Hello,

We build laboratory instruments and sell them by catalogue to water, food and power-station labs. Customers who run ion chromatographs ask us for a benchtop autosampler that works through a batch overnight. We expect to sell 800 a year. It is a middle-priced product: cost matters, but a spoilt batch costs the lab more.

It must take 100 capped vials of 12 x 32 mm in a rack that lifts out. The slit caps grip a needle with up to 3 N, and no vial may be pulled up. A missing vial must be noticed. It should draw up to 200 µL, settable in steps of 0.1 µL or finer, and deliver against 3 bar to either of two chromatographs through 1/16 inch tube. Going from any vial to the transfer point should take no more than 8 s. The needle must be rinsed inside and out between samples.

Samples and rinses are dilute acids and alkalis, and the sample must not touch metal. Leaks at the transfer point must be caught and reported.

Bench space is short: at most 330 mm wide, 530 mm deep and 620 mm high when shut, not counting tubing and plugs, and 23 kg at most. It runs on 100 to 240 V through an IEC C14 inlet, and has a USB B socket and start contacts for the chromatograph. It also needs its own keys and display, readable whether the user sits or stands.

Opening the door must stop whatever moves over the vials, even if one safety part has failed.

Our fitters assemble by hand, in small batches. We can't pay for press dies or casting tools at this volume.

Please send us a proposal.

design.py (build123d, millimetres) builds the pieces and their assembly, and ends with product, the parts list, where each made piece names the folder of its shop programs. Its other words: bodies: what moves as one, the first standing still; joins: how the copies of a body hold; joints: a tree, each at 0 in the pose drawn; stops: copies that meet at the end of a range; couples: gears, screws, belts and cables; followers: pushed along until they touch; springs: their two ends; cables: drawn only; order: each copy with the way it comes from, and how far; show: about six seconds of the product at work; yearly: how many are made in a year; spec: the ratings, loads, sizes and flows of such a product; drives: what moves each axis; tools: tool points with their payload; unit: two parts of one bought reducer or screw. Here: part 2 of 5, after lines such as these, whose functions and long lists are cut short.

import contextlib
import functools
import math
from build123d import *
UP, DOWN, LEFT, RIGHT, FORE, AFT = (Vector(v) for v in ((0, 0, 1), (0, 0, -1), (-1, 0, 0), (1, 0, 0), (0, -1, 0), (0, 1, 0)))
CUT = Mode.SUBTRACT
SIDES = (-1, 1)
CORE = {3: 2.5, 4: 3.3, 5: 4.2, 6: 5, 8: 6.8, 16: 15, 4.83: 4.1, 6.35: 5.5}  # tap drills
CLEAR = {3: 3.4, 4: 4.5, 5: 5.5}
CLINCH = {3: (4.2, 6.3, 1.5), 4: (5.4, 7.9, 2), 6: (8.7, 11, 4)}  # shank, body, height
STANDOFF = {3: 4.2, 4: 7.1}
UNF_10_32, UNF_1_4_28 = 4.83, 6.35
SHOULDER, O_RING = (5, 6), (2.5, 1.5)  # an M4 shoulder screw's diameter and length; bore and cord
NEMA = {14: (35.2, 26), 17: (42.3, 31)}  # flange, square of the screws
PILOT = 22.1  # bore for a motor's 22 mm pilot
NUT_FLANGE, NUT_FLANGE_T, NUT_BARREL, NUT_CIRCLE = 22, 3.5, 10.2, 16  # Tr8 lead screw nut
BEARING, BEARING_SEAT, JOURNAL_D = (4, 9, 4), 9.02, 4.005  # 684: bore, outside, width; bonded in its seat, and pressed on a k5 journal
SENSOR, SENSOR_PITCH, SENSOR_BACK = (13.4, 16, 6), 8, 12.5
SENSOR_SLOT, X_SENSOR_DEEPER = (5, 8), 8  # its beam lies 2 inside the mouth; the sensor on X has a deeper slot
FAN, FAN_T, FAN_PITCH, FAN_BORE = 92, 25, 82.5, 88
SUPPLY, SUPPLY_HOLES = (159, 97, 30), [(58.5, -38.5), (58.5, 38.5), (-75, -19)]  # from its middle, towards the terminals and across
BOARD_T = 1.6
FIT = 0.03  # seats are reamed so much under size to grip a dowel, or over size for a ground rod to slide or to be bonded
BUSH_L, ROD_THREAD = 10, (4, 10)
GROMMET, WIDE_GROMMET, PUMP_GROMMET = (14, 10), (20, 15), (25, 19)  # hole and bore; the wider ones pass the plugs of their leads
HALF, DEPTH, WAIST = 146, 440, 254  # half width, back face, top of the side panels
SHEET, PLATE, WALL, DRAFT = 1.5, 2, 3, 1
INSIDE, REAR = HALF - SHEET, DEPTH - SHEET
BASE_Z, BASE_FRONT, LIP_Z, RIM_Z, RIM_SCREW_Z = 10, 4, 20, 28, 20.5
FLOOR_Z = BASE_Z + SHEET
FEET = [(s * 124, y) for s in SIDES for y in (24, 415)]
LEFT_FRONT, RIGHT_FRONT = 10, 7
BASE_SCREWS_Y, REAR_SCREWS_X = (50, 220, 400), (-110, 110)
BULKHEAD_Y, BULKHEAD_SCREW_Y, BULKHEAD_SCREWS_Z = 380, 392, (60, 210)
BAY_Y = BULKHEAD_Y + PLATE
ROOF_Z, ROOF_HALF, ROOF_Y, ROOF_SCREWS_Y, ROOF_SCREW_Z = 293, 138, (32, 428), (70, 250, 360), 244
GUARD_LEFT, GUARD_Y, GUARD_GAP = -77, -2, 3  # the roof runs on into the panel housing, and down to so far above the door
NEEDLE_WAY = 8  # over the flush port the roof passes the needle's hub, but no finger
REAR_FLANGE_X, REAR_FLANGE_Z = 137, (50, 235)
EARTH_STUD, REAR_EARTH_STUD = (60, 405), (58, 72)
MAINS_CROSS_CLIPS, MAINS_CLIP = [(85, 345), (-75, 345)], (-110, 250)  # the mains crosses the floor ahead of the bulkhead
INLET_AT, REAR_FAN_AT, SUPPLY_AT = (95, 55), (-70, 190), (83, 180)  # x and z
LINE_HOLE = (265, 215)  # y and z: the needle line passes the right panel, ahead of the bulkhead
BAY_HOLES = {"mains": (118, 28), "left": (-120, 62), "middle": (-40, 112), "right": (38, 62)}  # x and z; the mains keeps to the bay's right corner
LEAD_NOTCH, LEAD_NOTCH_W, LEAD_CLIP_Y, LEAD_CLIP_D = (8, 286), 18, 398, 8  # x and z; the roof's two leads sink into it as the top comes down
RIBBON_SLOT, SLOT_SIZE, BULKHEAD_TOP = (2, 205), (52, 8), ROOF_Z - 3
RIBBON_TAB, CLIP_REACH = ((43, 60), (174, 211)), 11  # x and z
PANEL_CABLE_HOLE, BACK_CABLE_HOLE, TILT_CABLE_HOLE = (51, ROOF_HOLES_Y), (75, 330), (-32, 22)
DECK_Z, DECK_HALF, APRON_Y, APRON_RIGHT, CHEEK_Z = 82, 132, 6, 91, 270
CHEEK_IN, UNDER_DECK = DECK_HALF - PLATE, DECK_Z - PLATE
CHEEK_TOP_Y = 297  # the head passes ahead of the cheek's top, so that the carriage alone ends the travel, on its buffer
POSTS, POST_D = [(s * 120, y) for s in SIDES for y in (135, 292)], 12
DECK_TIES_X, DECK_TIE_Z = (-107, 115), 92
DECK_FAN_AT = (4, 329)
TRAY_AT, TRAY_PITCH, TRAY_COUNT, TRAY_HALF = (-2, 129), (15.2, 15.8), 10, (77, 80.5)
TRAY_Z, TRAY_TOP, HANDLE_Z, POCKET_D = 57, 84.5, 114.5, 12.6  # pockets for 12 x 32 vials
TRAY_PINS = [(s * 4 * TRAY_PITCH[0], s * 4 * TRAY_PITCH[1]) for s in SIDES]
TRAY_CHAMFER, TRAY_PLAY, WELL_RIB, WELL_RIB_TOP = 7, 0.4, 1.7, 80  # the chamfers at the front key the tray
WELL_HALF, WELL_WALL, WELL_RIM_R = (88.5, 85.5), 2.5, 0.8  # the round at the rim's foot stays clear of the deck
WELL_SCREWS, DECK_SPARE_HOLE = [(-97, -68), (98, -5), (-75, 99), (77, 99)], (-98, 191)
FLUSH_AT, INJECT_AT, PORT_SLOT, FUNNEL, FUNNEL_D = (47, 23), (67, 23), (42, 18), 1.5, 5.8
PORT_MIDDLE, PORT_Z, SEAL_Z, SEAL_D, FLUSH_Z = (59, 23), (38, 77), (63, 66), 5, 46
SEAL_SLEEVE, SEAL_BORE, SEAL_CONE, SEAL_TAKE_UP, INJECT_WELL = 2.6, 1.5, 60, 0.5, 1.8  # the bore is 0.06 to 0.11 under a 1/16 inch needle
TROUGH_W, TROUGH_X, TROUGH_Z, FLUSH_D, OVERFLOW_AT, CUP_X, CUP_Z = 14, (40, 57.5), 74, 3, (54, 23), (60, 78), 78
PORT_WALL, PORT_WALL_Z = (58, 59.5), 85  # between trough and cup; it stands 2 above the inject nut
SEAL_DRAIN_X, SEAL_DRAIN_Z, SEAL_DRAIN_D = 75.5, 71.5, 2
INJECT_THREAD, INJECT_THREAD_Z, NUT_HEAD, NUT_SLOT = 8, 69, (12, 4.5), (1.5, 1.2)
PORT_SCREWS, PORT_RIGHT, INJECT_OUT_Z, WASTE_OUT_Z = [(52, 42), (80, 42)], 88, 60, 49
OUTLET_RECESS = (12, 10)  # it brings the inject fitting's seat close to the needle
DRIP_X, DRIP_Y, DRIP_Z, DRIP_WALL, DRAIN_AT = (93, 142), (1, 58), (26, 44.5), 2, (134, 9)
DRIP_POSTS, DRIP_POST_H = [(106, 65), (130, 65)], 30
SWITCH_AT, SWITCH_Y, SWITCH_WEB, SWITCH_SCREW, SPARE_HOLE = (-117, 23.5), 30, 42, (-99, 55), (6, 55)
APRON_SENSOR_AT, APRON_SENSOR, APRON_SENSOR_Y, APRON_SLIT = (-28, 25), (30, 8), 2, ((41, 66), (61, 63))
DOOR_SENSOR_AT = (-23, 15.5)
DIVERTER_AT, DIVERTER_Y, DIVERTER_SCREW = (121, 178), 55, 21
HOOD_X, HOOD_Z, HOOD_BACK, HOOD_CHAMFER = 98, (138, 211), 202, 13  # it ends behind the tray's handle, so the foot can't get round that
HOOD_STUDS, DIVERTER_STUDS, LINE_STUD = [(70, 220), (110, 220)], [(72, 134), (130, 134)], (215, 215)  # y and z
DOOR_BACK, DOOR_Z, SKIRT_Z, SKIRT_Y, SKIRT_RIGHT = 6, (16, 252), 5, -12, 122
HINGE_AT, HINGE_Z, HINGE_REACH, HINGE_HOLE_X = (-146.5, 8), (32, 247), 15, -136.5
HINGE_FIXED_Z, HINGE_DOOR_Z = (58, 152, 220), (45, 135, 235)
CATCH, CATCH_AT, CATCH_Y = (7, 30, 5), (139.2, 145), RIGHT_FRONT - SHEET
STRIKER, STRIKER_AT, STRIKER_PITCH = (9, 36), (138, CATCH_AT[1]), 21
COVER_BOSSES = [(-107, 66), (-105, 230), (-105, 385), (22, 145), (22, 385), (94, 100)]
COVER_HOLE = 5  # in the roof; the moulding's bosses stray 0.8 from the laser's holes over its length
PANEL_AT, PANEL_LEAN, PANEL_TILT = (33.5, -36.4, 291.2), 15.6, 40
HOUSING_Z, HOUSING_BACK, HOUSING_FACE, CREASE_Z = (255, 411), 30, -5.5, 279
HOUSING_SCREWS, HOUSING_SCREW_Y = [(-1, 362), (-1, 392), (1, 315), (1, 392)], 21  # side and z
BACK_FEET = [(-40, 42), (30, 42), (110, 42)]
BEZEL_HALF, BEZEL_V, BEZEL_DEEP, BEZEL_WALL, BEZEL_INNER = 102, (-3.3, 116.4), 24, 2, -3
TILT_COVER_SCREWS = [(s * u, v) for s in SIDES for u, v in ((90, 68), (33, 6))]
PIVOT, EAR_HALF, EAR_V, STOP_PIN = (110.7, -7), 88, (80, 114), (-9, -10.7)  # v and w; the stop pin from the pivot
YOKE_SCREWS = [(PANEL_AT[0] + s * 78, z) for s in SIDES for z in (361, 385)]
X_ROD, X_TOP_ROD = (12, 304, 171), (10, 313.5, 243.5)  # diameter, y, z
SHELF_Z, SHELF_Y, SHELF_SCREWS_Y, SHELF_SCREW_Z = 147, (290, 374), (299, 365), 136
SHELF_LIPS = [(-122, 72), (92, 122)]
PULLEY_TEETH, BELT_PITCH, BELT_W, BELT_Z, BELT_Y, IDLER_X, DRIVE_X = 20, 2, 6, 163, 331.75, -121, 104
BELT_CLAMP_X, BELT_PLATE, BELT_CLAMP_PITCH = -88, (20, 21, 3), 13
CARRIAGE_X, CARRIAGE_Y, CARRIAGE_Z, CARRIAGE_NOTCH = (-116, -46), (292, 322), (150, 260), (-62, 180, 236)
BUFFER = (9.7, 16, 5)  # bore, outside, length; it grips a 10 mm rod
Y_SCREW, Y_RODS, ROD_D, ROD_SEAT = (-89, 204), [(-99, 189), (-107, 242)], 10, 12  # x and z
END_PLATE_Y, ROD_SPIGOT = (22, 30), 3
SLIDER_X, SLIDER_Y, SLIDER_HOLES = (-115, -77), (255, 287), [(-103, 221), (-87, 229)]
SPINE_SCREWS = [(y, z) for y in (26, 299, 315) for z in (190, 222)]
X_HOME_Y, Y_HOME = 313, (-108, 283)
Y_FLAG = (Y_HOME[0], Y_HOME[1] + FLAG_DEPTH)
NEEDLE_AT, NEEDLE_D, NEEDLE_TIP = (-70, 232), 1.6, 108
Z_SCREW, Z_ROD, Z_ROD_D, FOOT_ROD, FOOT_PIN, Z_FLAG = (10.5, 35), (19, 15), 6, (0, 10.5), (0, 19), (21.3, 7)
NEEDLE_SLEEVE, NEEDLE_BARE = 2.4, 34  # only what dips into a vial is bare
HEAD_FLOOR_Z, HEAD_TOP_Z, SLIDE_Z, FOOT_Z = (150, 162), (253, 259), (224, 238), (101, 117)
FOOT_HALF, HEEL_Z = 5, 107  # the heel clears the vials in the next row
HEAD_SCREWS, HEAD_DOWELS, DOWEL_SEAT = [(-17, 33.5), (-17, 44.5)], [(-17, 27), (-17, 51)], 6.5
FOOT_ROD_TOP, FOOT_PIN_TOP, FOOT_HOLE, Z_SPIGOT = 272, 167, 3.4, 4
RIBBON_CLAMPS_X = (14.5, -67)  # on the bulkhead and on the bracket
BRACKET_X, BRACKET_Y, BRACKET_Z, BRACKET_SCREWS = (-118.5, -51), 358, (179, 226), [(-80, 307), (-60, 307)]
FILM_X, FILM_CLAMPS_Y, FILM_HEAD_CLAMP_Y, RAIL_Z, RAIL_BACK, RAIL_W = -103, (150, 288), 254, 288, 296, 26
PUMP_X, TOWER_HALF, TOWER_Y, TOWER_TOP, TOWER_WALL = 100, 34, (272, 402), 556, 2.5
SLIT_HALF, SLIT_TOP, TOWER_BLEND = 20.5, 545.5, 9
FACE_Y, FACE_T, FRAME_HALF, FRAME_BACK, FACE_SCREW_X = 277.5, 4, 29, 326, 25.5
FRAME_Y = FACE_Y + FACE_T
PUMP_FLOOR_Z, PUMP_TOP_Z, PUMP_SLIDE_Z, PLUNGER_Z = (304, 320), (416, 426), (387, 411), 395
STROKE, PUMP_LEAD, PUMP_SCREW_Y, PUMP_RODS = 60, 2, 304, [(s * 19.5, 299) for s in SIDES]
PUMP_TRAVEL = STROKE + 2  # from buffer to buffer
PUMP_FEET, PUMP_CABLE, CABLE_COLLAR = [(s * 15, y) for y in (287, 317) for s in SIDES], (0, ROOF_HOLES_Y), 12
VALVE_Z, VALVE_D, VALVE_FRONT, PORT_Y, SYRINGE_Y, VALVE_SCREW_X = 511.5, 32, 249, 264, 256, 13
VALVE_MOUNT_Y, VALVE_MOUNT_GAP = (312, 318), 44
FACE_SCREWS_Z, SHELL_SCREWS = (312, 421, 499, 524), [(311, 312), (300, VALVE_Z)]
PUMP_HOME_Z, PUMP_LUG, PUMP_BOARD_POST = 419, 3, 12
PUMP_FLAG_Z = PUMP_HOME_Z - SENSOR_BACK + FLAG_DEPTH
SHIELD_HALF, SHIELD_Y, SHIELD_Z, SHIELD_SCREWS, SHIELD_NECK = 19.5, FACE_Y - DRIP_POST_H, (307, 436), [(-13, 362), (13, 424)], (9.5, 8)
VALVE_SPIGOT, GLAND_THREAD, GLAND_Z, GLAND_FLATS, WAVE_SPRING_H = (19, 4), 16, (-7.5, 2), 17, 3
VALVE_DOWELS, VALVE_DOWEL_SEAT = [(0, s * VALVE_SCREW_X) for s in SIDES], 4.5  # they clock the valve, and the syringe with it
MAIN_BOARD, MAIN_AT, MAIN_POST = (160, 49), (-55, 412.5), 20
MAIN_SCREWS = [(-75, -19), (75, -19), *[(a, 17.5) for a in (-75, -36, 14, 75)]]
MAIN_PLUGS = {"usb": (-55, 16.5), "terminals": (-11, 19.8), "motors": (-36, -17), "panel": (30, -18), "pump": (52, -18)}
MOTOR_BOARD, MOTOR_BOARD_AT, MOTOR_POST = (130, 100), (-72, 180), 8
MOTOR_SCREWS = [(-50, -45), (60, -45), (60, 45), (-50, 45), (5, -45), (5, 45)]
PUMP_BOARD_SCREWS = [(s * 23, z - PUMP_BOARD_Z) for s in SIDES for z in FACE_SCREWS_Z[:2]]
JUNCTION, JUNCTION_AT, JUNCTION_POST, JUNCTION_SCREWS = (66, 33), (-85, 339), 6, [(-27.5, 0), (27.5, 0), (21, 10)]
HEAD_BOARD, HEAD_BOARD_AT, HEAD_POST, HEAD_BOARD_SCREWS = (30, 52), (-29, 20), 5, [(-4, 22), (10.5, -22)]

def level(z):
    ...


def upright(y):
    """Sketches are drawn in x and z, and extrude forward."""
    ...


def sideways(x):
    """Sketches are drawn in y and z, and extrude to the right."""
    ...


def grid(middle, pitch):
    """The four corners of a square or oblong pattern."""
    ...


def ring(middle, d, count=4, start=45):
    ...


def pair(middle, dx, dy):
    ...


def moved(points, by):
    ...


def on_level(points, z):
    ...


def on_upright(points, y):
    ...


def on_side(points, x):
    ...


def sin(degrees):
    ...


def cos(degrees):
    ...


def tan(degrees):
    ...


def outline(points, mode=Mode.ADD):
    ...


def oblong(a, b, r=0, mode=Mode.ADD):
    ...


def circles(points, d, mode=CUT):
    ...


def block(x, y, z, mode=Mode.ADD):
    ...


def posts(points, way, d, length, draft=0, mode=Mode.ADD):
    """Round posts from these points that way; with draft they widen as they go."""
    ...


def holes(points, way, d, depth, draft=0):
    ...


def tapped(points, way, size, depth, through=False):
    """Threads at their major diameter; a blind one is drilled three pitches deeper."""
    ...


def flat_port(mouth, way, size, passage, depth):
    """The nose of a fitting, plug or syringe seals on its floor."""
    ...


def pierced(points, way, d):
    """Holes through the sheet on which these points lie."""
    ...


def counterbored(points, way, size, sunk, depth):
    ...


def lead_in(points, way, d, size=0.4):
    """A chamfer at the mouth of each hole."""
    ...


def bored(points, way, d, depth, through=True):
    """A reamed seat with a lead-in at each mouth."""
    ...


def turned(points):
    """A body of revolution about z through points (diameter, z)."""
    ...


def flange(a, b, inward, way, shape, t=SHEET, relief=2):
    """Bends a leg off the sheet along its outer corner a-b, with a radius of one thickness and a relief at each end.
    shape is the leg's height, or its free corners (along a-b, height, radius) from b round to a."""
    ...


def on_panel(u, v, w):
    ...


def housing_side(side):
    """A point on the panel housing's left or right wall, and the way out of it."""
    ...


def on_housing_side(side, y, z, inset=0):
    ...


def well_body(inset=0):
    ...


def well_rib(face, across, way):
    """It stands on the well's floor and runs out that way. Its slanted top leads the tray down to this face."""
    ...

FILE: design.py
def well_ribs():
    (x, y), draft = TRAY_HALF, (TRAY_TOP - TRAY_Z) * tan(0.6)
    with BuildPart() as ribs:
        for half, pitch, way in ((x, TRAY_PITCH[1], RIGHT), (y, TRAY_PITCH[0], AFT)):
            add([well_rib(half - draft + TRAY_PLAY, t * 2.5 * pitch, way * s) for s in SIDES for t in SIDES])
        with BuildSketch(level(TRAY_Z - 0.5)):  # the keys: a tray that is turned round stands on them
            for s in SIDES:
                oblong((s * (x - TRAY_CHAMFER + 4.2), s * WELL_HALF[0]), (2.5 - y - WELL_RIB / 2, 2.5 - y + WELL_RIB / 2))
        extrude(amount=WELL_RIB_TOP - TRAY_Z + 0.5, dir=UP, taper=0.6)
        add(well_body(WELL_WALL / 2), mode=Mode.INTERSECT)
    return ribs.part


def make_tray_well():
    ribs = well_ribs()
    with BuildPart() as well:
        add(well_body())
        with BuildSketch(level(UNDER_DECK)):
            outline([(-104, -89, 4), (96, -89, 4), (96, -25, 4), (105, -15, 4), (105, 106, 4), (-104, 106, 4)])
        extrude(amount=-WELL_WALL)
        above, below = (well.faces().filter_by(Plane.XY).sort_by_distance((0, 100, z))[0] for z in (UNDER_DECK, UNDER_DECK - WELL_WALL))
        fillet(below.inner_wires()[0].edges(), WELL_WALL / 2)
        fillet(above.inner_wires()[0].edges(), WELL_RIM_R)
        posts(on_level(WELL_SCREWS, UNDER_DECK - 8), UP, 9.5, 6, DRAFT)
        holes(on_level(WELL_SCREWS, UNDER_DECK), DOWN, 5, 8)  # for M4 inserts
        add(well_body(WELL_WALL), mode=CUT)
        add(ribs)
        posts(on_level(TRAY_PINS, TRAY_Z + 4.5), DOWN, 3, 4.7, 16)  # they locate the tray
        holes(on_level(TRAY_PINS, TRAY_Z - WELL_WALL), UP, 2.4, 4, 2)
    return well.part


def drip_cup(inset=0):
    (x0, x1), (y0, y1), (z0, z1) = DRIP_X, DRIP_Y, DRIP_Z
    with BuildPart() as cup:
        with BuildSketch(level(z1)):
            r = 1.5 if inset else 3
            outline([(x0 + inset, y0 + inset, r if inset else 0), (x1 - inset, y0 + inset, r), (x1 - inset, y1 - inset, r), (x0 + inset, y1 - inset, r)])
        extrude(amount=z0 + inset - z1, taper=0.6)
        if inset:
            fillet(cup.edges().group_by(Axis.Z)[0], inset / 2)
    return cup.part


def make_drip_tray():
    (x0, x1), (y0, y1), (z0, z1) = DRIP_X, DRIP_Y, DRIP_Z
    with BuildPart() as drip:
        add(drip_cup())
        for right, z in ((x0, 67), (124, 17)):  # the splash plate before the ports
            with BuildSketch(level(z1)):
                oblong((46, right), (y0, y0 + 2.6))
            extrude(amount=z - z1, taper=0.6)
        with BuildSketch(level(z1)):
            oblong((x0 + 6, x1 - 5), (y1 - 1, y1 + 13), 0.5)
            circles(DRIP_POSTS, CLEAR[3])
        extrude(amount=FLOOR_Z + DRIP_POST_H - z1)
        posts(on_level([DRAIN_AT], 14), UP, 9, z0 - 14 + 1, 0.6)
        add(drip_cup(DRIP_WALL), mode=CUT)
        holes(on_level([DRAIN_AT], 14), UP, 6, z0 - 14 + 2, 0.6)
    return drip.part


# ---------------------------------------------------------------- sheet metal
# Each piece's pressed-in hardware is a list of (name, hole, point, way).

def clinch_nuts(size, points, way):
    return [(f"Clinch nut M{size}", CLINCH[size][0], p, way) for p in points]


def clinch_studs(size, length, points, way):
    return [(f"Clinch stud M{size}x{length}", size, p, way) for p in points]


def clinch_standoffs(size, length, points, way):
    return [(f"Clinch standoff M{size}x{length}", STANDOFF[size], p, way) for p in points]


def seats(hardware):
    add([Solid.make_cylinder(hole / 2, 6, Plane(point - way * 3, z_dir=way)) for _, hole, point, way in hardware], mode=CUT)


def both_sides(hardware):
    return hardware(-1) + hardware(1)


def on_bay_board(points):
    """From a board that faces the back to x and z."""
    return [(MOTOR_BOARD_AT[0] - a, MOTOR_BOARD_AT[1] + b) for a, b in points]


BASE_SCREWS = [(y, RIM_SCREW_Z) for y in BASE_SCREWS_Y]
BULKHEAD_SCREWS = [(BULKHEAD_SCREW_Y, z) for z in BULKHEAD_SCREWS_Z]
ROOF_SCREWS = [(y, ROOF_SCREW_Z) for y in ROOF_SCREWS_Y]
SHELF_SCREWS = [(y, SHELF_SCREW_Z) for y in SHELF_SCREWS_Y]
REAR_RIM_SCREWS = [(x, RIM_SCREW_Z) for x in REAR_SCREWS_X]
REAR_SIDE_SCREWS = {s: [(s * REAR_FLANGE_X, z) for z in REAR_FLANGE_Z] for s in SIDES}
DECK_TIES = [(x, DECK_TIE_Z) for x in DECK_TIES_X]
INLET_SCREWS, SUPPLY_SCREWS = pair(INLET_AT, 40, 0), [(SUPPLY_AT[0] - across, SUPPLY_AT[1] - along) for along, across in SUPPLY_HOLES]
HINGE_SCREWS, DOOR_SCREWS = ([(HINGE_HOLE_X, z) for z in heights] for heights in (HINGE_FIXED_Z, HINGE_DOOR_Z))
STRIKER_STUDS = pair(STRIKER_AT, 0, STRIKER_PITCH)
X_ROD_ENDS = [X_ROD[1:], X_TOP_ROD[1:]]
X_MOTOR_AT, IDLER_AT, X_FLAG = (DRIVE_X, BELT_Y), (IDLER_X, BELT_Y), (X_HOME_Y, CARRIAGE_Z[1] + SENSOR[2] / 2)
PUMP_SCREWS, PUMP_CABLE_HOLE = moved(PUMP_FEET, (PUMP_X, 0)), (PUMP_X + PUMP_CABLE[0], PUMP_CABLE[1])
MAINS_CLIP_STUDS = moved(MAINS_CROSS_CLIPS, (0, CLIP_REACH)) + moved([MAINS_CLIP], (CLIP_REACH, 0))
LEAD_CLIP_STUD = (LEAD_NOTCH[0] + CLIP_REACH, LEAD_CLIP_Y)
BACK_Y, TILT_W, HINGE_ACCESS = HOUSING_BACK - SHEET, -BEZEL_DEEP - SHEET, 6.2

BASE_HARDWARE = (clinch_nuts(6, on_level(FEET, FLOOR_Z), UP)
                 + both_sides(lambda s: clinch_nuts(4, on_side(BASE_SCREWS, s * (INSIDE - SHEET)), LEFT * s))
                 + clinch_nuts(4, on_upright(REAR_RIM_SCREWS, REAR - SHEET), FORE)
                 + clinch_standoffs(3, MAIN_POST, on_level(moved(MAIN_SCREWS, MAIN_AT), BASE_Z), UP)
                 + clinch_studs(4, 15, on_level([EARTH_STUD], BASE_Z), UP) + clinch_studs(4, 10, on_level(MAINS_CLIP_STUDS, BASE_Z), UP))
SIDE_HARDWARE = {s: clinch_nuts(4, on_upright(REAR_SIDE_SCREWS[s], REAR - SHEET), FORE) for s in SIDES}
SIDE_HARDWARE[-1] += clinch_nuts(3, on_upright(HINGE_SCREWS, LEFT_FRONT + SHEET), AFT)
SIDE_HARDWARE[1] += clinch_studs(4, 10, on_side(DIVERTER_STUDS + HOOD_STUDS + [LINE_STUD], HALF), LEFT)
REAR_HARDWARE = clinch_nuts(3, on_upright(INLET_SCREWS, REAR), FORE) + clinch_studs(4, 10, on_upright([REAR_EARTH_STUD], DEPTH), FORE)
BULKHEAD_HARDWARE = (both_sides(lambda s: clinch_nuts(4, on_side(BULKHEAD_SCREWS, s * (INSIDE - PLATE)), LEFT * s))
                     + clinch_standoffs(3, MOTOR_POST + PLATE, on_upright(on_bay_board(MOTOR_SCREWS), BULKHEAD_Y), AFT))
DECK_HARDWARE = (clinch_nuts(4, on_upright(DECK_TIES, BULKHEAD_Y - PLATE), FORE)
                 + clinch_nuts(4, on_level(grid(DECK_FAN_AT, FAN_PITCH), UNDER_DECK), DOWN)
                 + clinch_nuts(3, on_side([X_FLAG], -CHEEK_IN), RIGHT))
ROOF_HARDWARE = both_sides(lambda s: clinch_standoffs(4, 8, on_side(ROOF_SCREWS, s * (ROOF_HALF - SHEET)), RIGHT * s)) + clinch_studs(4, 10, on_level([LEAD_CLIP_STUD], ROOF_Z), DOWN)
SHELF_HARDWARE = both_sides(lambda s: clinch_nuts(4, on_side(SHELF_SCREWS, s * (CHEEK_IN - PLATE)), LEFT * s))
SWITCH_HARDWARE = clinch_nuts(4, on_upright([SWITCH_SCREW], APRON_Y + PLATE + SHEET), AFT)
DIVERTER_HARDWARE = clinch_studs(3, 12, on_upright(pair(DIVERTER_AT, 0, 2 * DIVERTER_SCREW), DIVERTER_Y), AFT)
BACK_HARDWARE = clinch_nuts(4, on_level(BACK_FEET, ROOF_Z + SHEET), UP) + [
    nut for side, z in HOUSING_SCREWS for nut in clinch_nuts(3, [on_housing_side(side, HOUSING_SCREW_Y, z, -1) - housing_side(side)[1] * (1 + WALL + SHEET)], -housing_side(side)[1])]
STRIKER_HARDWARE = clinch_studs(3, 8, on_upright(STRIKER_STUDS, CATCH_Y), AFT)
BRACKET_HARDWARE = clinch_standoffs(3, JUNCTION_POST, on_level(moved(JUNCTION_SCREWS, JUNCTION_AT), CARRIAGE_Z[1]), UP)
YOKE_HARDWARE = clinch_nuts(4, on_upright(YOKE_SCREWS, BACK_Y - SHEET), FORE)
TILT_HARDWARE = both_sides(lambda s: clinch_studs(3, 6, on_side(moved([PIVOT], STOP_PIN), s * (EAR_HALF - SHEET)), RIGHT * s))


def notched(length, height, notches):
    """The free corners of a straight leg with notches (middle, width, height left) in its edge."""
    dips = [p for at, w, h in sorted(notches, reverse=True) for p in ((at + w / 2, height), (at + w / 2, h, 1), (at - w / 2, h, 1), (at - w / 2, height))]
    return [(length, height, 2), *dips, (0, height, 2)]


def make_base():
    left, right, step, rim = -CHEEK_IN, 124, 16, RIM_Z - BASE_Z
    with BuildPart() as base:
        with BuildSketch(level(BASE_Z)):
            outline([(left, BASE_FRONT), (right, BASE_FRONT), (right, step, 2), (INSIDE, step), (INSIDE, REAR), (-INSIDE, REAR), (-INSIDE, step), (left, step, 2)])
            circles(POSTS, CLEAR[4])
            circles(DRIP_POSTS, CLEAR[3])
        extrude(amount=SHEET)
        lip = notched(right - left, LIP_Z - BASE_Z, [(SWITCH_AT[0] - left, 16, 6.5), (DOOR_SENSOR_AT[0] - left, 4, 5)])
        flange((left, BASE_FRONT, BASE_Z), (right, BASE_FRONT, BASE_Z), AFT, UP, lip)
        for s in SIDES:
            flange((s * INSIDE, step, BASE_Z), (s * INSIDE, REAR - 4, BASE_Z), LEFT * s, UP, rim, relief=5)
        flange((4 - INSIDE, REAR, BASE_Z), (INSIDE - 4, REAR, BASE_Z), FORE, UP, rim, relief=5)
        seats(BASE_HARDWARE)
    return base.part


def side_panel(s):
    front, x = LEFT_FRONT if s < 0 else RIGHT_FRONT, s * HALF
    with BuildPart() as panel:
        with BuildSketch(sideways(x)):
            oblong((front, REAR), (BASE_Z, WAIST))
            circles(BASE_SCREWS + BULKHEAD_SCREWS + ROOF_SCREWS, CLEAR[4])
            if s > 0:
                circles([LINE_HOLE], GROMMET[0])
                with Locations((front, 62)):  # the outlet tubes leave here
                    SlotOverall(20, 9, mode=CUT)
        extrude(amount=-s * SHEET)
        flange((x, REAR, RIM_Z + 7), (x, REAR, WAIST), FORE, LEFT * s, 16)
        if s < 0:
            flange((x, front, BASE_Z), (x, front, WAIST), AFT, RIGHT, 15)
            pierced(on_upright(DOOR_SCREWS, front), AFT, HINGE_ACCESS)
        else:
            flange((x, front, DECK_Z + 3), (x, front, WAIST), AFT, LEFT, 12)  # wide enough to keep the striker's holes out of the bend
            pierced(on_upright(STRIKER_STUDS, front), AFT, CLEAR[3])
        seats(SIDE_HARDWARE[s])
    return panel.part


def make_left_panel():
    return side_panel(-1)


def make_right_panel():
    return side_panel(1)


def grille(middle):
    """Rings of slots that a finger can't pass, before a fan."""
    with BuildSketch() as slots:
        for r in range(20, 45, 7):
            for quarter in range(4):
                spoke = math.degrees(4 / r)
                SlotArc(Edge.make_circle(r, start_angle=90 * quarter + spoke, end_angle=90 * quarter + 90 - spoke), 5)
    return Pos(*middle) * slots.sketch


def make_rear_panel():
    board_z = BASE_Z + MAIN_POST + BOARD_T
    usb, terminals = (MAIN_AT[0] + MAIN_PLUGS[plug][0] for plug in ("usb", "terminals"))
    with BuildPart() as panel:
        with BuildSketch(upright(DEPTH)):
            oblong((-HALF, HALF), (BASE_Z, WAIST), 2)
            add(grille(REAR_FAN_AT), mode=CUT)
            circles(grid(REAR_FAN_AT, FAN_PITCH) + REAR_RIM_SCREWS + REAR_SIDE_SCREWS[-1] + REAR_SIDE_SCREWS[1], CLEAR[4])
            with Locations((SUPPLY_AT[0], SUPPLY_AT[1] - 10)), GridLocations(10, 46, 8, 2):
                SlotOverall(40, 4, rotation=90, mode=CUT)
            with Locations(INLET_AT):  # IEC 60320 C14
                RectangleRounded(27.5, 32, 2, mode=CUT)
            oblong((usb - 7, usb + 7), (board_z - 1, board_z + 12), 1, CUT)  # USB B
            oblong((terminals - 14, terminals + 14), (board_z - 1.5, board_z + 12.5), 1, CUT)  # the trigger plug is 11.1 high
        extrude(amount=SHEET)
        seats(REAR_HARDWARE)
    return panel.part


def lead_notch(grow, mode):
    with Locations((LEAD_NOTCH[0], LEAD_NOTCH[1] + LEAD_NOTCH_W / 2)):
        SlotCenterToCenter(LEAD_NOTCH_W, LEAD_NOTCH_W + 2 * grow, rotation=90, mode=mode)


def make_bulkhead():
    low, high, top = RIM_Z + 6, ROOF_SCREW_Z - 16, BULKHEAD_TOP
    half = [(INSIDE - 5, FLOOR_Z + 0.5, 2), (INSIDE - 5, low), (INSIDE, low), (INSIDE, high), (ROOF_HALF - 2.5, high + 4), (ROOF_HALF - 2.5, top, 2)]
    with BuildPart() as bulkhead:
        with BuildSketch(upright(BAY_Y)):
            outline(half + [(-p[0], *p[1:]) for p in half[::-1]])
            circles(DECK_TIES, CLEAR[4])
            circles(SUPPLY_SCREWS, CLEAR[3])
            for name, hole in BAY_HOLES.items():
                circles([hole], (GROMMET if name == "mains" else WIDE_GROMMET)[0])
            lead_notch(0, CUT)
            with Locations(RIBBON_SLOT):
                SlotOverall(*SLOT_SIZE, rotation=90, mode=CUT)
            (a, b), (root, tip) = RIBBON_TAB  # the supply's closed back lies behind the slit round this tab
            outline([(a, root), (a + PLATE, root), (a + PLATE, tip - 4, 1), (b - PLATE, tip - 4, 1), (b - PLATE, root), (b, root), (b, tip, 2), (a, tip, 2)], CUT)
        extrude(amount=PLATE)
        for s in SIDES:
            flange((s * INSIDE, BULKHEAD_Y, low), (s * INSIDE, BULKHEAD_Y, high), LEFT * s, AFT, 21, PLATE)
        seats(BULKHEAD_HARDWARE)
    return bulkhead.part

def make_deck():
    left, back, tall = -CHEEK_IN, SHELF_Y[1], CHEEK_Z - UNDER_DECK
    starts = {-1: 16, 1: 68}
    with BuildPart() as deck:
        with BuildSketch(level(UNDER_DECK)):
            outline([(left, APRON_Y), (APRON_RIGHT, APRON_Y), (APRON_RIGHT, 25, 2), (99, 25, 2), (99, starts[1], 3), (DECK_HALF, starts[1]),
                     (DECK_HALF, back), (125, back), (125, BULKHEAD_Y), (-125, BULKHEAD_Y), (-125, back), (-DECK_HALF, back), (-DECK_HALF, starts[-1]), (left, starts[-1])])
            with Locations(TRAY_AT):
                RectangleRounded(2 * WELL_HALF[0] + 6, 2 * WELL_HALF[1] + 3, 4, mode=CUT)
            with Locations(PORT_MIDDLE):
                SlotOverall(*PORT_SLOT, mode=CUT)
            circles([DECK_FAN_AT], FAN_BORE)
            circles(POSTS + moved(WELL_SCREWS, TRAY_AT) + [DECK_SPARE_HOLE], CLEAR[4])
        extrude(amount=PLATE)
        apron = notched(APRON_RIGHT - left, DECK_Z - 14, [(SWITCH_AT[0] - left, 16, DECK_Z - 31), (DOOR_SENSOR_AT[0] - left, 4, DECK_Z - 19)])
        flange((left, APRON_Y, DECK_Z), (APRON_RIGHT, APRON_Y, DECK_Z), AFT, DOWN, apron, PLATE)
        for s, y in starts.items():
            cheek = [(back - y, tall, 3), (CHEEK_TOP_Y - y, tall, 3), (267 - y, 82, 10), (192 - y, 27, 20), (30 if s < 0 else 10, 27, 10), (0, 13, 2)]
            flange((s * DECK_HALF, y, UNDER_DECK), (s * DECK_HALF, back, UNDER_DECK), LEFT * s, UP, cheek, PLATE)
            pierced(on_side(SHELF_SCREWS, s * DECK_HALF), RIGHT, CLEAR[4])
            pierced(on_side(X_ROD_ENDS, s * DECK_HALF), RIGHT, SHOULDER[0])  # reamed in one jig after bending
        for a, b in ((-125, -52), (60, 125)):
            flange((a, BULKHEAD_Y, UNDER_DECK), (b, BULKHEAD_Y, UNDER_DECK), FORE, UP, 19, PLATE)
        pierced(on_upright(PORT_SCREWS + [SWITCH_SCREW, SPARE_HOLE], APRON_Y), AFT, CLEAR[4])
        with BuildSketch(upright(APRON_Y + PLATE)):
            with Locations(APRON_SENSOR_AT):
                Rectangle(APRON_SENSOR[0] - 4, APRON_SENSOR[1] - 2)
            oblong(*APRON_SLIT, 0.8)
        extrude(amount=PLATE, mode=CUT)
        seats(DECK_HARDWARE)
    return deck.part


def make_roof():
    front, back = ROOF_Y
    with BuildPart() as roof:
        with BuildSketch(level(ROOF_Z)):
            outline([(-ROOF_HALF, front), (GUARD_LEFT, front, 2), (GUARD_LEFT, GUARD_Y), (ROOF_HALF, GUARD_Y), (ROOF_HALF, back), (-ROOF_HALF, back)])
            circles([FLUSH_AT], NEEDLE_WAY)
            circles(COVER_BOSSES, COVER_HOLE)
            circles(PUMP_SCREWS + BACK_FEET, CLEAR[4])
            circles([PUMP_CABLE_HOLE], PUMP_GROMMET[0])
            circles([PANEL_CABLE_HOLE], WIDE_GROMMET[0])
        extrude(amount=-SHEET)
        leg = notched(back - front, ROOF_Z - ROOF_SCREW_Z + 10, [(X_TOP_ROD[1] - front, 16, ROOF_Z - X_TOP_ROD[2] - 8)])
        for s in SIDES:
            flange((s * ROOF_HALF, front, ROOF_Z), (s * ROOF_HALF, back, ROOF_Z), LEFT * s, DOWN, leg)
        flange((GUARD_LEFT, GUARD_Y, ROOF_Z), (ROOF_HALF, GUARD_Y, ROOF_Z), AFT, DOWN, ROOF_Z - DOOR_Z[1] - GUARD_GAP)  # it guards the arm while the keypad is tilted
        seats(ROOF_HARDWARE)
    return roof.part


def make_shelf():
    (front, back), tab = SHELF_Y, 18
    with BuildPart() as shelf:
        with BuildSketch(level(SHELF_Z)):
            oblong((2.5 - CHEEK_IN, CHEEK_IN - 2.5), SHELF_Y)
            with Locations(X_MOTOR_AT):  # the slots tension the belt
                SlotCenterToCenter(4, PILOT + 0.4, mode=CUT)
            with Locations(*grid(X_MOTOR_AT, NEMA[17][1])):
                SlotCenterToCenter(4, CLEAR[3], mode=CUT)
            circles([IDLER_AT], CLEAR[4])
        extrude(amount=-PLATE)
        for a, b in SHELF_LIPS:
            flange((a, front, SHELF_Z), (b, front, SHELF_Z), AFT, DOWN, 18, PLATE)
        for s in SIDES:
            for y in (front, back - tab):
                flange((s * CHEEK_IN, y, SHELF_Z), (s * CHEEK_IN, y + tab, SHELF_Z), LEFT * s, DOWN, 19, PLATE)
        seats(SHELF_HARDWARE)
    return shelf.part


def make_switch_bracket():
    left, right, web, front = -129, -91, SWITCH_WEB, APRON_Y + PLATE
    with BuildPart() as bracket:
        with BuildSketch(level(web)):
            oblong((left, right), (front, SWITCH_Y + SHEET))
        extrude(amount=SHEET)
        flange((left, front, web), (right, front, web), AFT, UP, 21)
        leg = [(right - left, 28, 2), (-4, 28, 2), (-4, 10, 2), (0, 7)]
        flange((left, SWITCH_Y + SHEET, web + SHEET), (right, SWITCH_Y + SHEET, web + SHEET), FORE, DOWN, leg)
        pierced(on_upright([SWITCH_AT], SWITCH_Y), AFT, 8)
        pierced(on_upright(pair(SWITCH_AT, 20, 0), SWITCH_Y), AFT, CLEAR[3])
        seats(SWITCH_HARDWARE)
    return bracket.part


def make_diverter_bracket():
    (low, high), x = HOOD_Z, DIVERTER_AT[0]
    tall, long = high - low - 4, DIVERTER_STUDS[1][0] + 9 - DIVERTER_Y
    with BuildPart() as bracket:
        with BuildSketch(upright(DIVERTER_Y + SHEET)):
            outline([(HOOD_X, low, 1), (x - 6, low, 1), (x - 6, low - 40), (x + 3, low - 40, 5), (x + 3, low, 1), (INSIDE, low), (INSIDE, high),
                     (HOOD_X + HOOD_CHAMFER, high, 3), (HOOD_X, high - HOOD_CHAMFER, 3)])
            circles([DIVERTER_AT], 30.4)
        extrude(amount=SHEET)
        flange((INSIDE, DIVERTER_Y, low), (INSIDE, DIVERTER_Y, low + tall), LEFT, AFT, [(tall, long, 3), (-12, long, 3), (-12, 8, 3), (0, 8, 1)], relief=5)
        flange((x - 6, DIVERTER_Y + SHEET, low - 40), (x - 6, DIVERTER_Y + SHEET, low - 19), RIGHT, FORE, 8)  # it guides the tubes
        pierced(on_side(DIVERTER_STUDS, INSIDE), LEFT, CLEAR[4])
        seats(DIVERTER_HARDWARE)
    return bracket.part


def make_diverter_hood():
    (low, high), front, corner = HOOD_Z, DIVERTER_Y + SHEET + 0.3, HOOD_X + HOOD_CHAMFER
    slope = (LEFT + DOWN).normalized()
    with BuildPart() as hood:
        with BuildSketch(level(high)):
            oblong((corner, INSIDE), (front, HOOD_BACK))
        extrude(amount=-SHEET)
        flange((INSIDE, front, high - SHEET), (INSIDE, HOOD_STUDS[1][0] + 12, high - SHEET), LEFT, UP, 18)
        long, slant = HOOD_BACK - front, HOOD_CHAMFER / cos(45)
        flange((corner, front, high), (corner, HOOD_BACK, high), RIGHT, slope, [(long, slant), (0, slant)])
        flange((HOOD_X, front, high - HOOD_CHAMFER), (HOOD_X, HOOD_BACK, high - HOOD_CHAMFER), -slope, DOWN, high - HOOD_CHAMFER - low)
        pierced(on_side(HOOD_STUDS, INSIDE), LEFT, CLEAR[4])
    return hood.part


def make_fan_guard():
    with BuildPart() as guard:
        with BuildSketch():
            RectangleRounded(FAN + 2, FAN + 2, 5)
            add(grille((0, 0)), mode=CUT)
            circles(grid((0, 0), FAN_PITCH), CLEAR[4])
        extrude(amount=SHEET)
    return guard.part


def make_striker():
    with BuildPart() as striker:
        with BuildSketch(upright(RIGHT_FRONT)), Locations(STRIKER_AT):
            RectangleRounded(*STRIKER, 2)
        extrude(amount=SHEET)
        seats(STRIKER_HARDWARE)
    return striker.part


def make_spine():  # the film cable rolls under the rail along its top
    low, high, front, outside = SPINE_SCREWS[0][1] - 8, SPINE_SCREWS[1][1] + 8, END_PLATE_Y[0] - 1, CARRIAGE_X[0] - PLATE
    with BuildPart() as spine:
        with BuildSketch(sideways(CARRIAGE_X[0])):
            outline([(front, low, 2), (CARRIAGE_Y[1], low, 2), (CARRIAGE_Y[1], high, 2), (RAIL_BACK, high, 3), (RAIL_BACK, RAIL_Z), (front, RAIL_Z)])
            for z, height in (((low + high) / 2, 26), (high + 22, 44)):
                with Locations((161, z)), GridLocations(50, 0, 5, 1):
                    RectangleRounded(42, height, 6, mode=CUT)
            circles(SPINE_SCREWS, CLEAR[3])
        extrude(amount=-PLATE)
        flange((outside, front, RAIL_Z), (outside, RAIL_BACK, RAIL_Z), DOWN, RIGHT, RAIL_W, PLATE)
    return spine.part


def make_ribbon_bracket():
    """It carries the junction board, and hangs down behind the Y motor to hold the ribbon's moving end."""
    (left, right), top, behind = BRACKET_X, CARRIAGE_Z[1] + SHEET, CARRIAGE_Y[1] + 1
    tongue, front = moved(BRACKET_SCREWS[:1], (-8, -9))[0]
    neck, wide, (deep, step) = RIBBON_CLAMPS_X[1] + 7 - left, CARRIAGE_X[1] - left, (top - z for z in BRACKET_Z)
    with BuildPart() as bracket:
        with BuildSketch(level(top)):
            outline([(left, behind, 2), (tongue, behind, 2), (tongue, front, 3), (right, front, 3), (right, BRACKET_Y, 2), (left, BRACKET_Y)])
            circles(BRACKET_SCREWS, CLEAR[3])
        extrude(amount=-SHEET)
        flange((left, BRACKET_Y, top), (left + neck, BRACKET_Y, top), FORE, DOWN, [(neck, step, 2), (wide, step, 2), (wide, deep, 2), (0, deep, 2)])
        seats(BRACKET_HARDWARE)
    return bracket.part


def make_belt_plate():
    with BuildPart() as plate:
        with BuildSketch():
            RectangleRounded(*BELT_PLATE[:2], 2)
            circles(pair((0, 0), 0, BELT_CLAMP_PITCH), CLEAR[3])
        extrude(amount=BELT_PLATE[2])
    return plate.part


def make_panel_back():
    top = HOUSING_Z[1] - WALL - 0.5
    wall = lambda side, z, y=HOUSING_BACK, gap=0: on_housing_side(side, y, z, WALL + gap)
    with BuildPart() as back:
        with BuildSketch(upright(HOUSING_BACK)):
            outline([(wall(side, z, gap=0.6).X, z, 2) for side, z in ((-1, ROOF_Z), (1, ROOF_Z), (1, top), (-1, top))])
            circles(YOKE_SCREWS, CLEAR[4])
            circles([BACK_CABLE_HOLE], WIDE_GROMMET[0])
        extrude(amount=SHEET)
        flange((-70, BACK_Y, ROOF_Z), (ROOF_HALF - 5, BACK_Y, ROOF_Z), UP, AFT, 22)
        for side, z in HOUSING_SCREWS:
            flange(wall(side, z - 8), wall(side, z + 8), LEFT * side, wall(side, z, 0) - wall(side, z), 16)
        seats(BACK_HARDWARE)
    return back.part


def stop_pin(tilt):
    """Where the stop pin stands, in v and w, when the panel is tilted so far."""
    v, w = STOP_PIN
    return PIVOT[0] + v * cos(tilt) + w * sin(tilt), PIVOT[1] - v * sin(tilt) + w * cos(tilt)


def make_yoke():
    low, high, half = YOKE_SCREWS[0][1] - 6, YOKE_SCREWS[1][1] + 6, EAR_HALF + 0.5 + SHEET
    seen = lambda v, w: (on_panel(0, v, w).Y, on_panel(0, v, w).Z)
    rim = [(seen(PIVOT[0] + v, PIVOT[1] + w), r) for v, w, r in ((3.7, 3.7, 3.6), (-19, 3.7, 4))]
    with BuildPart() as yoke:
        with BuildSketch(upright(BACK_Y)):
            oblong((PANEL_AT[0] - half, PANEL_AT[0] + half), (low, high))
        extrude(amount=SHEET)
        for s in SIDES:
            x = PANEL_AT[0] + s * half
            flange((x, BACK_Y, low), (x, BACK_Y, high), LEFT * s, FORE, [(high - low, 5), *[(z - low, BACK_Y - y, r) for (y, z), r in rim], (0, 5)])
            with BuildSketch(sideways(x - 2)):  # the slot's ends are the panel's stops
                SlotArc(Edge.make_three_point_arc(*[seen(*stop_pin(tilt)) for tilt in (0.5, PANEL_TILT / 2, PANEL_TILT - 0.5)]), 3.3)
                circles([seen(*PIVOT)], 3.2, Mode.ADD)
            extrude(amount=4, mode=CUT)
        seats(YOKE_HARDWARE)
    return yoke.part


def make_tilt_cover():
    low, high = EAR_V
    half = [(BEZEL_HALF - 1, -2, 3), (BEZEL_HALF - 1, low - 6, 3), (EAR_HALF - 4, low - 6, 2), (EAR_HALF - 4, low), (EAR_HALF, low), (EAR_HALF, high)]
    with BuildPart() as cover:
        with BuildSketch(level(TILT_W)):
            outline(half + [(-p[0], *p[1:]) for p in half[::-1]])
            circles(TILT_COVER_SCREWS, CLEAR[3])
            circles([TILT_CABLE_HOLE], WIDE_GROMMET[0])
        extrude(amount=SHEET)
        for s in SIDES:
            flange((s * EAR_HALF, low, TILT_W), (s * EAR_HALF, high, TILT_W), LEFT * s, UP, PIVOT[1] + 3.7 - TILT_W)
            pierced(on_side([PIVOT], s * EAR_HALF), RIGHT, 3.2)
        seats(TILT_HARDWARE)
    return cover.part


def make_face_plate():
    with BuildPart() as plate:
        with BuildSketch(upright(FRAME_Y)):
            oblong((-FRAME_HALF, FRAME_HALF), (PUMP_FLOOR_Z[0] + 0.5, SLIT_TOP + 2.5), 3)
            with Locations((0, PLUNGER_Z - PUMP_TRAVEL / 2)):
                SlotCenterToCenter(PUMP_TRAVEL + 2, 9, rotation=90, mode=CUT)
            circles([(0, VALVE_Z)], VALVE_SPIGOT[0] + 0.4)
            circles([(s * FACE_SCREW_X, z) for s in SIDES for z in FACE_SCREWS_Z], CLEAR[3])
        extrude(amount=FACE_T)
        tapped(on_upright(pair((0, VALVE_Z), 2 * VALVE_SCREW_X, 0), FACE_Y), AFT, 3, FACE_T, True)
        holes(on_upright(moved(VALVE_DOWELS, (0, VALVE_Z)), FACE_Y), AFT, 3 - FIT, FACE_T)
        holes(on_upright(SHIELD_SCREWS, FRAME_Y), FORE, CLEAR[3], FACE_T)
        lead_in(on_upright(SHIELD_SCREWS, FRAME_Y), FORE, CLEAR[3], 1.66)  # the slide passes close behind, so these heads are sunk
    return plate.part


def make_syringe_guard():
    half, (low, high), front = SHIELD_HALF, SHIELD_Z, SHIELD_Y - SHEET
    deep, (eye, neck) = FACE_Y - 0.5 - front, SHIELD_NECK
    with BuildPart() as guard:
        with BuildSketch(upright(SHIELD_Y)):
            oblong((-half, half), SHIELD_Z)
            circles(SHIELD_SCREWS, CLEAR[3])
        extrude(amount=SHEET)
        for s in SIDES:
            flange((s * half, front, low), (s * half, front, high - 4), LEFT * s, AFT, deep, relief=5)
        flange((4 - half, front, high), (half - 4, front, high), DOWN, AFT, deep, relief=5)
        with BuildSketch(level(high - 3)):
            circles([(0, SYRINGE_Y)], eye, Mode.ADD)
            oblong((-neck / 2, neck / 2), (SYRINGE_Y, FACE_Y + 1))
        extrude(amount=4, mode=CUT)
    return guard.part


def make_buffer():
    with BuildPart() as buffer:
        with BuildSketch():
            Circle(BUFFER[1] / 2)
            Circle(BUFFER[0] / 2, mode=CUT)
        extrude(amount=BUFFER[2])
    return buffer.part


# ---------------------------------------------------------------- milled pieces of the arm

Y_MOTOR_SCREWS = ring(Y_SCREW, NEMA[17][1] / cos(45), start=0)  # the motor stands on a corner
BELT_SCREWS = pair((BELT_CLAMP_X, BELT_Z), 0, BELT_CLAMP_PITCH)
X_SENSOR_SCREWS = pair((CARRIAGE_X[0] + SENSOR_BACK + X_SENSOR_DEEPER, X_HOME_Y), 0, SENSOR_PITCH)
Y_SENSOR_SCREWS = pair((Y_HOME[0], Y_HOME[1] + SENSOR_BACK), SENSOR_PITCH, 0)
HEAD_FLAG = (Y_FLAG[0] - NEEDLE_AT[0], Y_FLAG[1] - NEEDLE_AT[1])
HEAD_SENSORS = moved([Z_FLAG, FOOT_ROD], (3, 0))  # the mouths of their slots
HEAD_SENSOR_SCREWS = [p for x, y in HEAD_SENSORS for p in pair((x - SENSOR_BACK, y), 0, SENSOR_PITCH)]


def make_carriage():
    (left, right), (front, back), (low, high), (notch, notch_low, notch_high) = CARRIAGE_X, CARRIAGE_Y, CARRIAGE_Z, CARRIAGE_NOTCH
    with BuildPart() as carriage:
        with BuildSketch(upright(back)):
            outline([(left, low, 2), (right, low, 2), (right, notch_low), (notch, notch_low), (notch, notch_high), (right, notch_high), (right, high, 2), (left, high, 2)])
        extrude(amount=back - front)
        for d, y, z in (X_ROD, X_TOP_ROD):  # for wrapped bushes
            bored([(left, y, z)], RIGHT, d + 2, right - left)
        bored(on_upright(Y_RODS, front), AFT, ROD_D + FIT, ROD_SEAT, False)
        holes(on_upright(Y_RODS, front), AFT, ROD_D - 0.3, ROD_SEAT + 1)
        bored(on_upright([Y_SCREW], front), AFT, PILOT, back - front)
        counterbored(on_upright(Y_MOTOR_SCREWS, front), AFT, 3, 4, back - front)
        tapped(on_upright(BELT_SCREWS, back), FORE, 3, 6)
        tapped(on_side(SPINE_SCREWS[2:], left), RIGHT, 3, 7)
        tapped(on_level(X_SENSOR_SCREWS + Y_SENSOR_SCREWS + BRACKET_SCREWS, high), DOWN, 3, 5.5)
    return carriage.part


def make_end_plate():
    (front, back), left, (x, z) = END_PLATE_Y, CARRIAGE_X[0], Y_SCREW
    with BuildPart() as plate:
        with BuildSketch(upright(back)):
            outline([(left, 179, 2), (x - 5, 179, 6), (x + 11.5, z - 7, 10), (x + 11.5, z + 12, 11), (x - 9, z + 12, 4), (x - 9, 251, 3), (left, 251, 2)])
        extrude(amount=back - front)
        bored(on_upright(Y_RODS, back), FORE, ROD_D + FIT, ROD_SPIGOT, False)
        holes(on_upright(Y_RODS, back), FORE, CLEAR[4], back - front)
        bored(on_upright([Y_SCREW], front), AFT, BEARING_SEAT, BEARING[2], False)
        holes(on_upright([Y_SCREW], front), AFT, 7, back - front)
        tapped(on_side(SPINE_SCREWS[:2], left), RIGHT, 3, 7)
    return plate.part


def make_slider():
    (left, right), (front, back), low, high = SLIDER_X, SLIDER_Y, HEAD_FLOOR_Z[1], HEAD_TOP_Z[0]
    with BuildPart() as slider:
        with BuildSketch(upright(back)):
            oblong((left, right), (low, high), 2)
        extrude(amount=back - front)
        bored(on_upright(Y_RODS, front), AFT, ROD_D + 2, back - front)  # for wrapped bushes
        bored(on_upright([Y_SCREW], front), AFT, NUT_BARREL + 0.1, back - front)
        holes(on_upright(pair(Y_SCREW, NUT_CIRCLE, 0), front), AFT, CLEAR[3], back - front)
        holes(on_upright(SLIDER_HOLES, front), AFT, 13, back - front)  # they save weight
        for z, way in ((low, UP), (high, DOWN)):
            tapped(on_level(moved(HEAD_SCREWS, NEEDLE_AT), z), way, 4, 9)
            dowels = on_level(moved(HEAD_DOWELS, NEEDLE_AT), z)
            bored(dowels, way, 3 - FIT, DOWEL_SEAT, False)
            holes(dowels, way, 2.8, DOWEL_SEAT + 0.6)
    return slider.part


def make_head_top():
    low, high = HEAD_TOP_Z
    with BuildPart() as top:
        with BuildSketch(level(low)):
            oblong((SLIDER_X[0] - NEEDLE_AT[0], 29), (-6, HEAD_FLAG[1] + 3.5), 3)
            oblong((-5, 5), (-12, 4.5), 4.5, CUT)  # the needle lifts out through here, with its fitting
        extrude(amount=high - low)
        bored(on_level([Z_SCREW], high), DOWN, PILOT, high - low)
        bored(on_level([Z_ROD], high), DOWN, Z_SPIGOT + FIT, high - low)
        bored(on_level([HEAD_FLAG], high), DOWN, 3 - FIT, high - low)
        bored(on_level(HEAD_DOWELS, high), DOWN, 3 + FIT, high - low)
        holes(on_level(grid(Z_SCREW, NEMA[14][1]) + [Z_FLAG, FOOT_ROD], high), DOWN, CLEAR[3], high - low)
        holes(on_level(HEAD_SCREWS, high), DOWN, CLEAR[4], high - low)
        tapped(on_level(HEAD_SENSOR_SCREWS + moved(HEAD_BOARD_SCREWS, HEAD_BOARD_AT), high), DOWN, 3, high - low, True)
    return top.part


def make_head_floor():
    (low, high), (front, back) = HEAD_FLOOR_Z, (y - NEEDLE_AT[1] for y in SLIDER_Y)
    with BuildPart() as floor:
        with BuildSketch(level(low)):
            outline([(-6, -6, 3), (6, -6, 3), (25, 9, 3), (25, 22, 3), (2, 28, 4.5), (2, back, 3), (-24, back, 3), (-24, front, 3), (-6, front, 4.5)])
        extrude(amount=high - low)
        bored(on_level([Z_ROD], high), DOWN, Z_SPIGOT - 0.02, high - low)
        bored(on_level([FOOT_ROD], high), DOWN, 4, high - low)
        holes(on_level([FOOT_PIN], high), DOWN, 4.2, high - low)
        bored(on_level(HEAD_DOWELS, high), DOWN, 3 + FIT, high - low)
        bored([(0, 0, high)], DOWN, NEEDLE_SLEEVE + 0.2, high - low)
        holes(on_level(HEAD_SCREWS, high), DOWN, CLEAR[4], high - low)
    return floor.part


def make_needle_slide():
    low, high = SLIDE_Z
    with BuildPart() as slide:
        with BuildSketch(level(low)):
            outline([(-6, -6, 3), (6, -6, 3), (26.5, 3, 3), (26.5, 22, 3), (23, 46, 5), (-2, 46, 5), (-6, 20, 3)])
        extrude(amount=high - low)
        bored(on_level([Z_ROD], high), DOWN, 9, high - low)
        bored(on_level([Z_FLAG], high), DOWN, 3 - FIT, high - low)
        bored(on_level([Z_SCREW], high), DOWN, NUT_BARREL + 0.1, high - low)
        holes(on_level(pair(Z_SCREW, NUT_CIRCLE, 0), high), DOWN, CLEAR[3], high - low)
        holes(on_level([FOOT_ROD], high), DOWN, 5.5, high - low)
        flat_port((0, 0, high), DOWN, UNF_10_32, NEEDLE_SLEEVE + 0.1, high - low)  # 10-32; its floor sets the needle's height
    return slide.part


def make_stripper_foot():
    (low, high), across = FOOT_Z, (-FOOT_HALF, FOOT_HALF)
    with BuildPart() as foot:
        for z, back in ((HEEL_Z, FOOT_PIN[1] + FOOT_HALF), (low, FOOT_HALF)):  # the heel and the sole
            with BuildSketch(level(z)):
                oblong(across, (-FOOT_HALF, back), 4.5)
            extrude(amount=high - z)
        holes(on_level([FOOT_ROD, FOOT_PIN], high), DOWN, FOOT_HOLE, high - HEEL_Z)
        bored([(0, 0, high)], DOWN, NEEDLE_SLEEVE + 0.3, high - low)
    return foot.part


# ---------------------------------------------------------------- milled pieces of the pump and the ports

PUMP_AXIS, PUMP_SLIDE_Y = (0, PUMP_SCREW_Y), (FRAME_Y + 1.5, FRAME_BACK - 1)


def pump_block_threads(z):
    """For the face plate and for the board's standoffs: points, and the way in."""
    return [(on_upright(pair((0, sum(z) / 2), 2 * x, 0), y), way) for x, y, way in ((FACE_SCREW_X, FRAME_Y, AFT), (PUMP_BOARD_SCREWS[-1][0], FRAME_BACK, FORE))]


def pump_block(z):
    """Both ends of the pump's frame begin so."""
    with BuildPart() as end:
        with BuildSketch(level(z[0])):
            oblong((-FRAME_HALF, FRAME_HALF), (FRAME_Y, FRAME_BACK), 0.5)
        extrude(amount=z[1] - z[0])
        for points, way in pump_block_threads(z):
            tapped(points, way, 3, 7)
    return end.part


def make_lower_block():
    low, high = PUMP_FLOOR_Z
    with BuildPart() as lower:
        add(pump_block(PUMP_FLOOR_Z))
        bored(on_level(PUMP_RODS, high), DOWN, ROD_D + FIT, high - low)
        bored(on_level([PUMP_AXIS], high), DOWN, BEARING_SEAT, BEARING[2], False)
        holes(on_level([PUMP_AXIS], high), DOWN, 7, high - low)
        tapped(on_level(PUMP_FEET, low), UP, 4, 9)
        for s in SIDES:
            tapped(on_side(SHELL_SCREWS[:1], s * FRAME_HALF), LEFT * s, 3, 6.5)
    return lower.part


def make_upper_block():
    low, high = PUMP_TOP_Z
    with BuildPart() as upper:
        add(pump_block(PUMP_TOP_Z))
        bored(on_level(PUMP_RODS, high), DOWN, ROD_D + FIT, high - low)
        bored(on_level([PUMP_AXIS], high), DOWN, PILOT, high - low)
        counterbored(on_level(grid(PUMP_AXIS, NEMA[17][1]), low), UP, 3, 4, high - low)
        tapped(on_upright(pair((0, PUMP_HOME_Z), SENSOR_PITCH, 0), FRAME_BACK), FORE, 3, 5)
    return upper.part


def make_pump_slide():
    (low, high), (front, back) = PUMP_SLIDE_Z, PUMP_SLIDE_Y
    with BuildPart() as slide:
        with BuildSketch(level(low)):
            outline([(-28, front, 3), (28, front, 3), (28, 309, 5), (10, back, 5), (-10, back, 5), (-28, 309, 5)])
        extrude(amount=high - low)
        with BuildSketch(level(high)):  # the lug for the flag
            oblong((-5, 5), (back - 8, back), 2)
        extrude(amount=PUMP_LUG)
        bored(on_level(PUMP_RODS, high), DOWN, ROD_D + 2, high - low)  # for wrapped bushes
        bored(on_level([PUMP_AXIS], high), DOWN, NUT_BARREL + 0.1, high - low)
        holes(on_level(pair(PUMP_AXIS, 0, NUT_CIRCLE), high), DOWN, CLEAR[3], high - low)
        for y, z, way, d, depth in ((front, PLUNGER_Z, AFT, 8, 8), (back, PUMP_FLAG_Z, FORE, 3 - FIT, 6)):
            bored([(0, y, z)], way, d, depth, False)
            holes([(0, y, z)], way, round(d - 0.2, 1), depth + 0.6)
    return slide.part


def make_valve_mount():
    (web, back), half, leg = VALVE_MOUNT_Y, NEMA[17][0] / 2, VALVE_MOUNT_GAP / 2
    with BuildPart() as mount:
        with BuildSketch(level(VALVE_Z - half)):
            outline([(-FRAME_HALF, FRAME_Y), (-leg, FRAME_Y), (-leg, web), (leg, web), (leg, FRAME_Y), (FRAME_HALF, FRAME_Y), (FRAME_HALF, back), (-FRAME_HALF, back)])
        extrude(amount=2 * half)
        bored([(0, back, VALVE_Z)], FORE, PILOT, back - web)
        holes(on_upright(grid((0, VALVE_Z), NEMA[17][1]), back), FORE, CLEAR[3], back - web)
        for s in SIDES:
            tapped(on_upright([(s * FACE_SCREW_X, z) for z in FACE_SCREWS_Z[2:]], FRAME_Y), AFT, 3, 7)
            tapped(on_side(SHELL_SCREWS[1:], s * FRAME_HALF), LEFT * s, 3, FRAME_HALF - leg, True)
    return mount.part


INJECT_OUT, WASTE_OUT = Vector(PORT_RIGHT - OUTLET_RECESS[1], INJECT_AT[1], INJECT_OUT_Z), Vector(PORT_RIGHT, OVERFLOW_AT[1], WASTE_OUT_Z)

SEAL_DRAIN = Vector(PORT_RIGHT, INJECT_AT[1], SEAL_DRAIN_Z)
SEAL_TIP = (SEAL_SLEEVE - INJECT_WELL) / 2 / tan(SEAL_CONE / 2)


def make_port_block():
    (low, high), front = PORT_Z, APRON_Y + PLATE
    with BuildPart() as ports:
        with BuildSketch(level(low)):
            oblong((36, PORT_RIGHT), (front, 36), 1)
        extrude(amount=high - low)
        with BuildSketch(level(high)):
            with Locations(PORT_MIDDLE):
                SlotOverall(PORT_SLOT[0] - 0.6, PORT_SLOT[1] - 0.6)
        extrude(amount=DECK_Z - high)
        block(PORT_WALL, (15, 31), (high, PORT_WALL_Z))
        # Flush liquid rises round the needle in a narrow well, spills into the trough, and drains by the overflow.
        # What leaks at the needle seal stays in the cup behind the wall, and drains to the leak sensor.
        (flush, overflow), inject = on_level([FLUSH_AT, OVERFLOW_AT], TROUGH_Z), (*INJECT_AT, CUP_Z)
        for z, (left, right) in ((CUP_Z, CUP_X), (TROUGH_Z, TROUGH_X)):
            with BuildSketch(level(z)):
                with Locations(((left + right) / 2, FLUSH_AT[1])):
                    SlotOverall(right - left, TROUGH_W)
            extrude(amount=DECK_Z - z, mode=CUT)
        holes([flush], DOWN, FLUSH_D, TROUGH_Z - FLUSH_Z)
        lead_in([flush], DOWN, FLUSH_D, FUNNEL)
        holes([overflow], DOWN, 5, TROUGH_Z - WASTE_OUT_Z + 2)
        for d, z in ((INJECT_THREAD, INJECT_THREAD_Z), (CORE[INJECT_THREAD], SEAL_Z[1] + 1), (SEAL_D, SEAL_Z[0]), (INJECT_WELL, INJECT_OUT_Z - 0.5)):
            holes([inject], DOWN, d, CUP_Z - z)
        posts([(*INJECT_AT, SEAL_Z[1] + 1)], DOWN, CORE[INJECT_THREAD], 0.6, -59, CUT)  # the drill's point leads the O-ring in
        posts([(*INJECT_AT, SEAL_Z[0])], DOWN, SEAL_SLEEVE, SEAL_TIP, -SEAL_CONE / 2, CUT)  # the seat of the seal's tip
        holes([INJECT_OUT + RIGHT * OUTLET_RECESS[1]], LEFT, *OUTLET_RECESS)
        flat_port(INJECT_OUT, LEFT, UNF_1_4_28, 1, INJECT_OUT.X - INJECT_AT[0])  # 1/4-28; 7 uL lie between the seal and its floor
        flat_port(WASTE_OUT, LEFT, UNF_1_4_28, 3, WASTE_OUT.X - OVERFLOW_AT[0])
        holes([(SEAL_DRAIN_X, INJECT_AT[1], CUP_Z)], DOWN, SEAL_DRAIN_D, CUP_Z - SEAL_DRAIN_Z + SEAL_DRAIN_D / 2)
        flat_port(SEAL_DRAIN, LEFT, UNF_1_4_28, SEAL_DRAIN_D, SEAL_DRAIN.X - SEAL_DRAIN_X)
        tapped(on_upright(PORT_SCREWS, front), AFT, 4, 9)
    return ports.part


# ---------------------------------------------------------------- turned pieces

def shaft(d, length, chamfer=0.5):
    turned([(0, 0), (d - 2 * chamfer, 0), (d, chamfer), (d, length - chamfer), (d - 2 * chamfer, length), (0, length)])


def guide_rod(d, length, tapped_ends=0):
    with BuildPart() as rod:
        shaft(d, length)
        for z, way in ((length, DOWN), (0, UP))[:tapped_ends]:
            tapped([(0, 0, z)], way, *ROD_THREAD)
    return rod.part
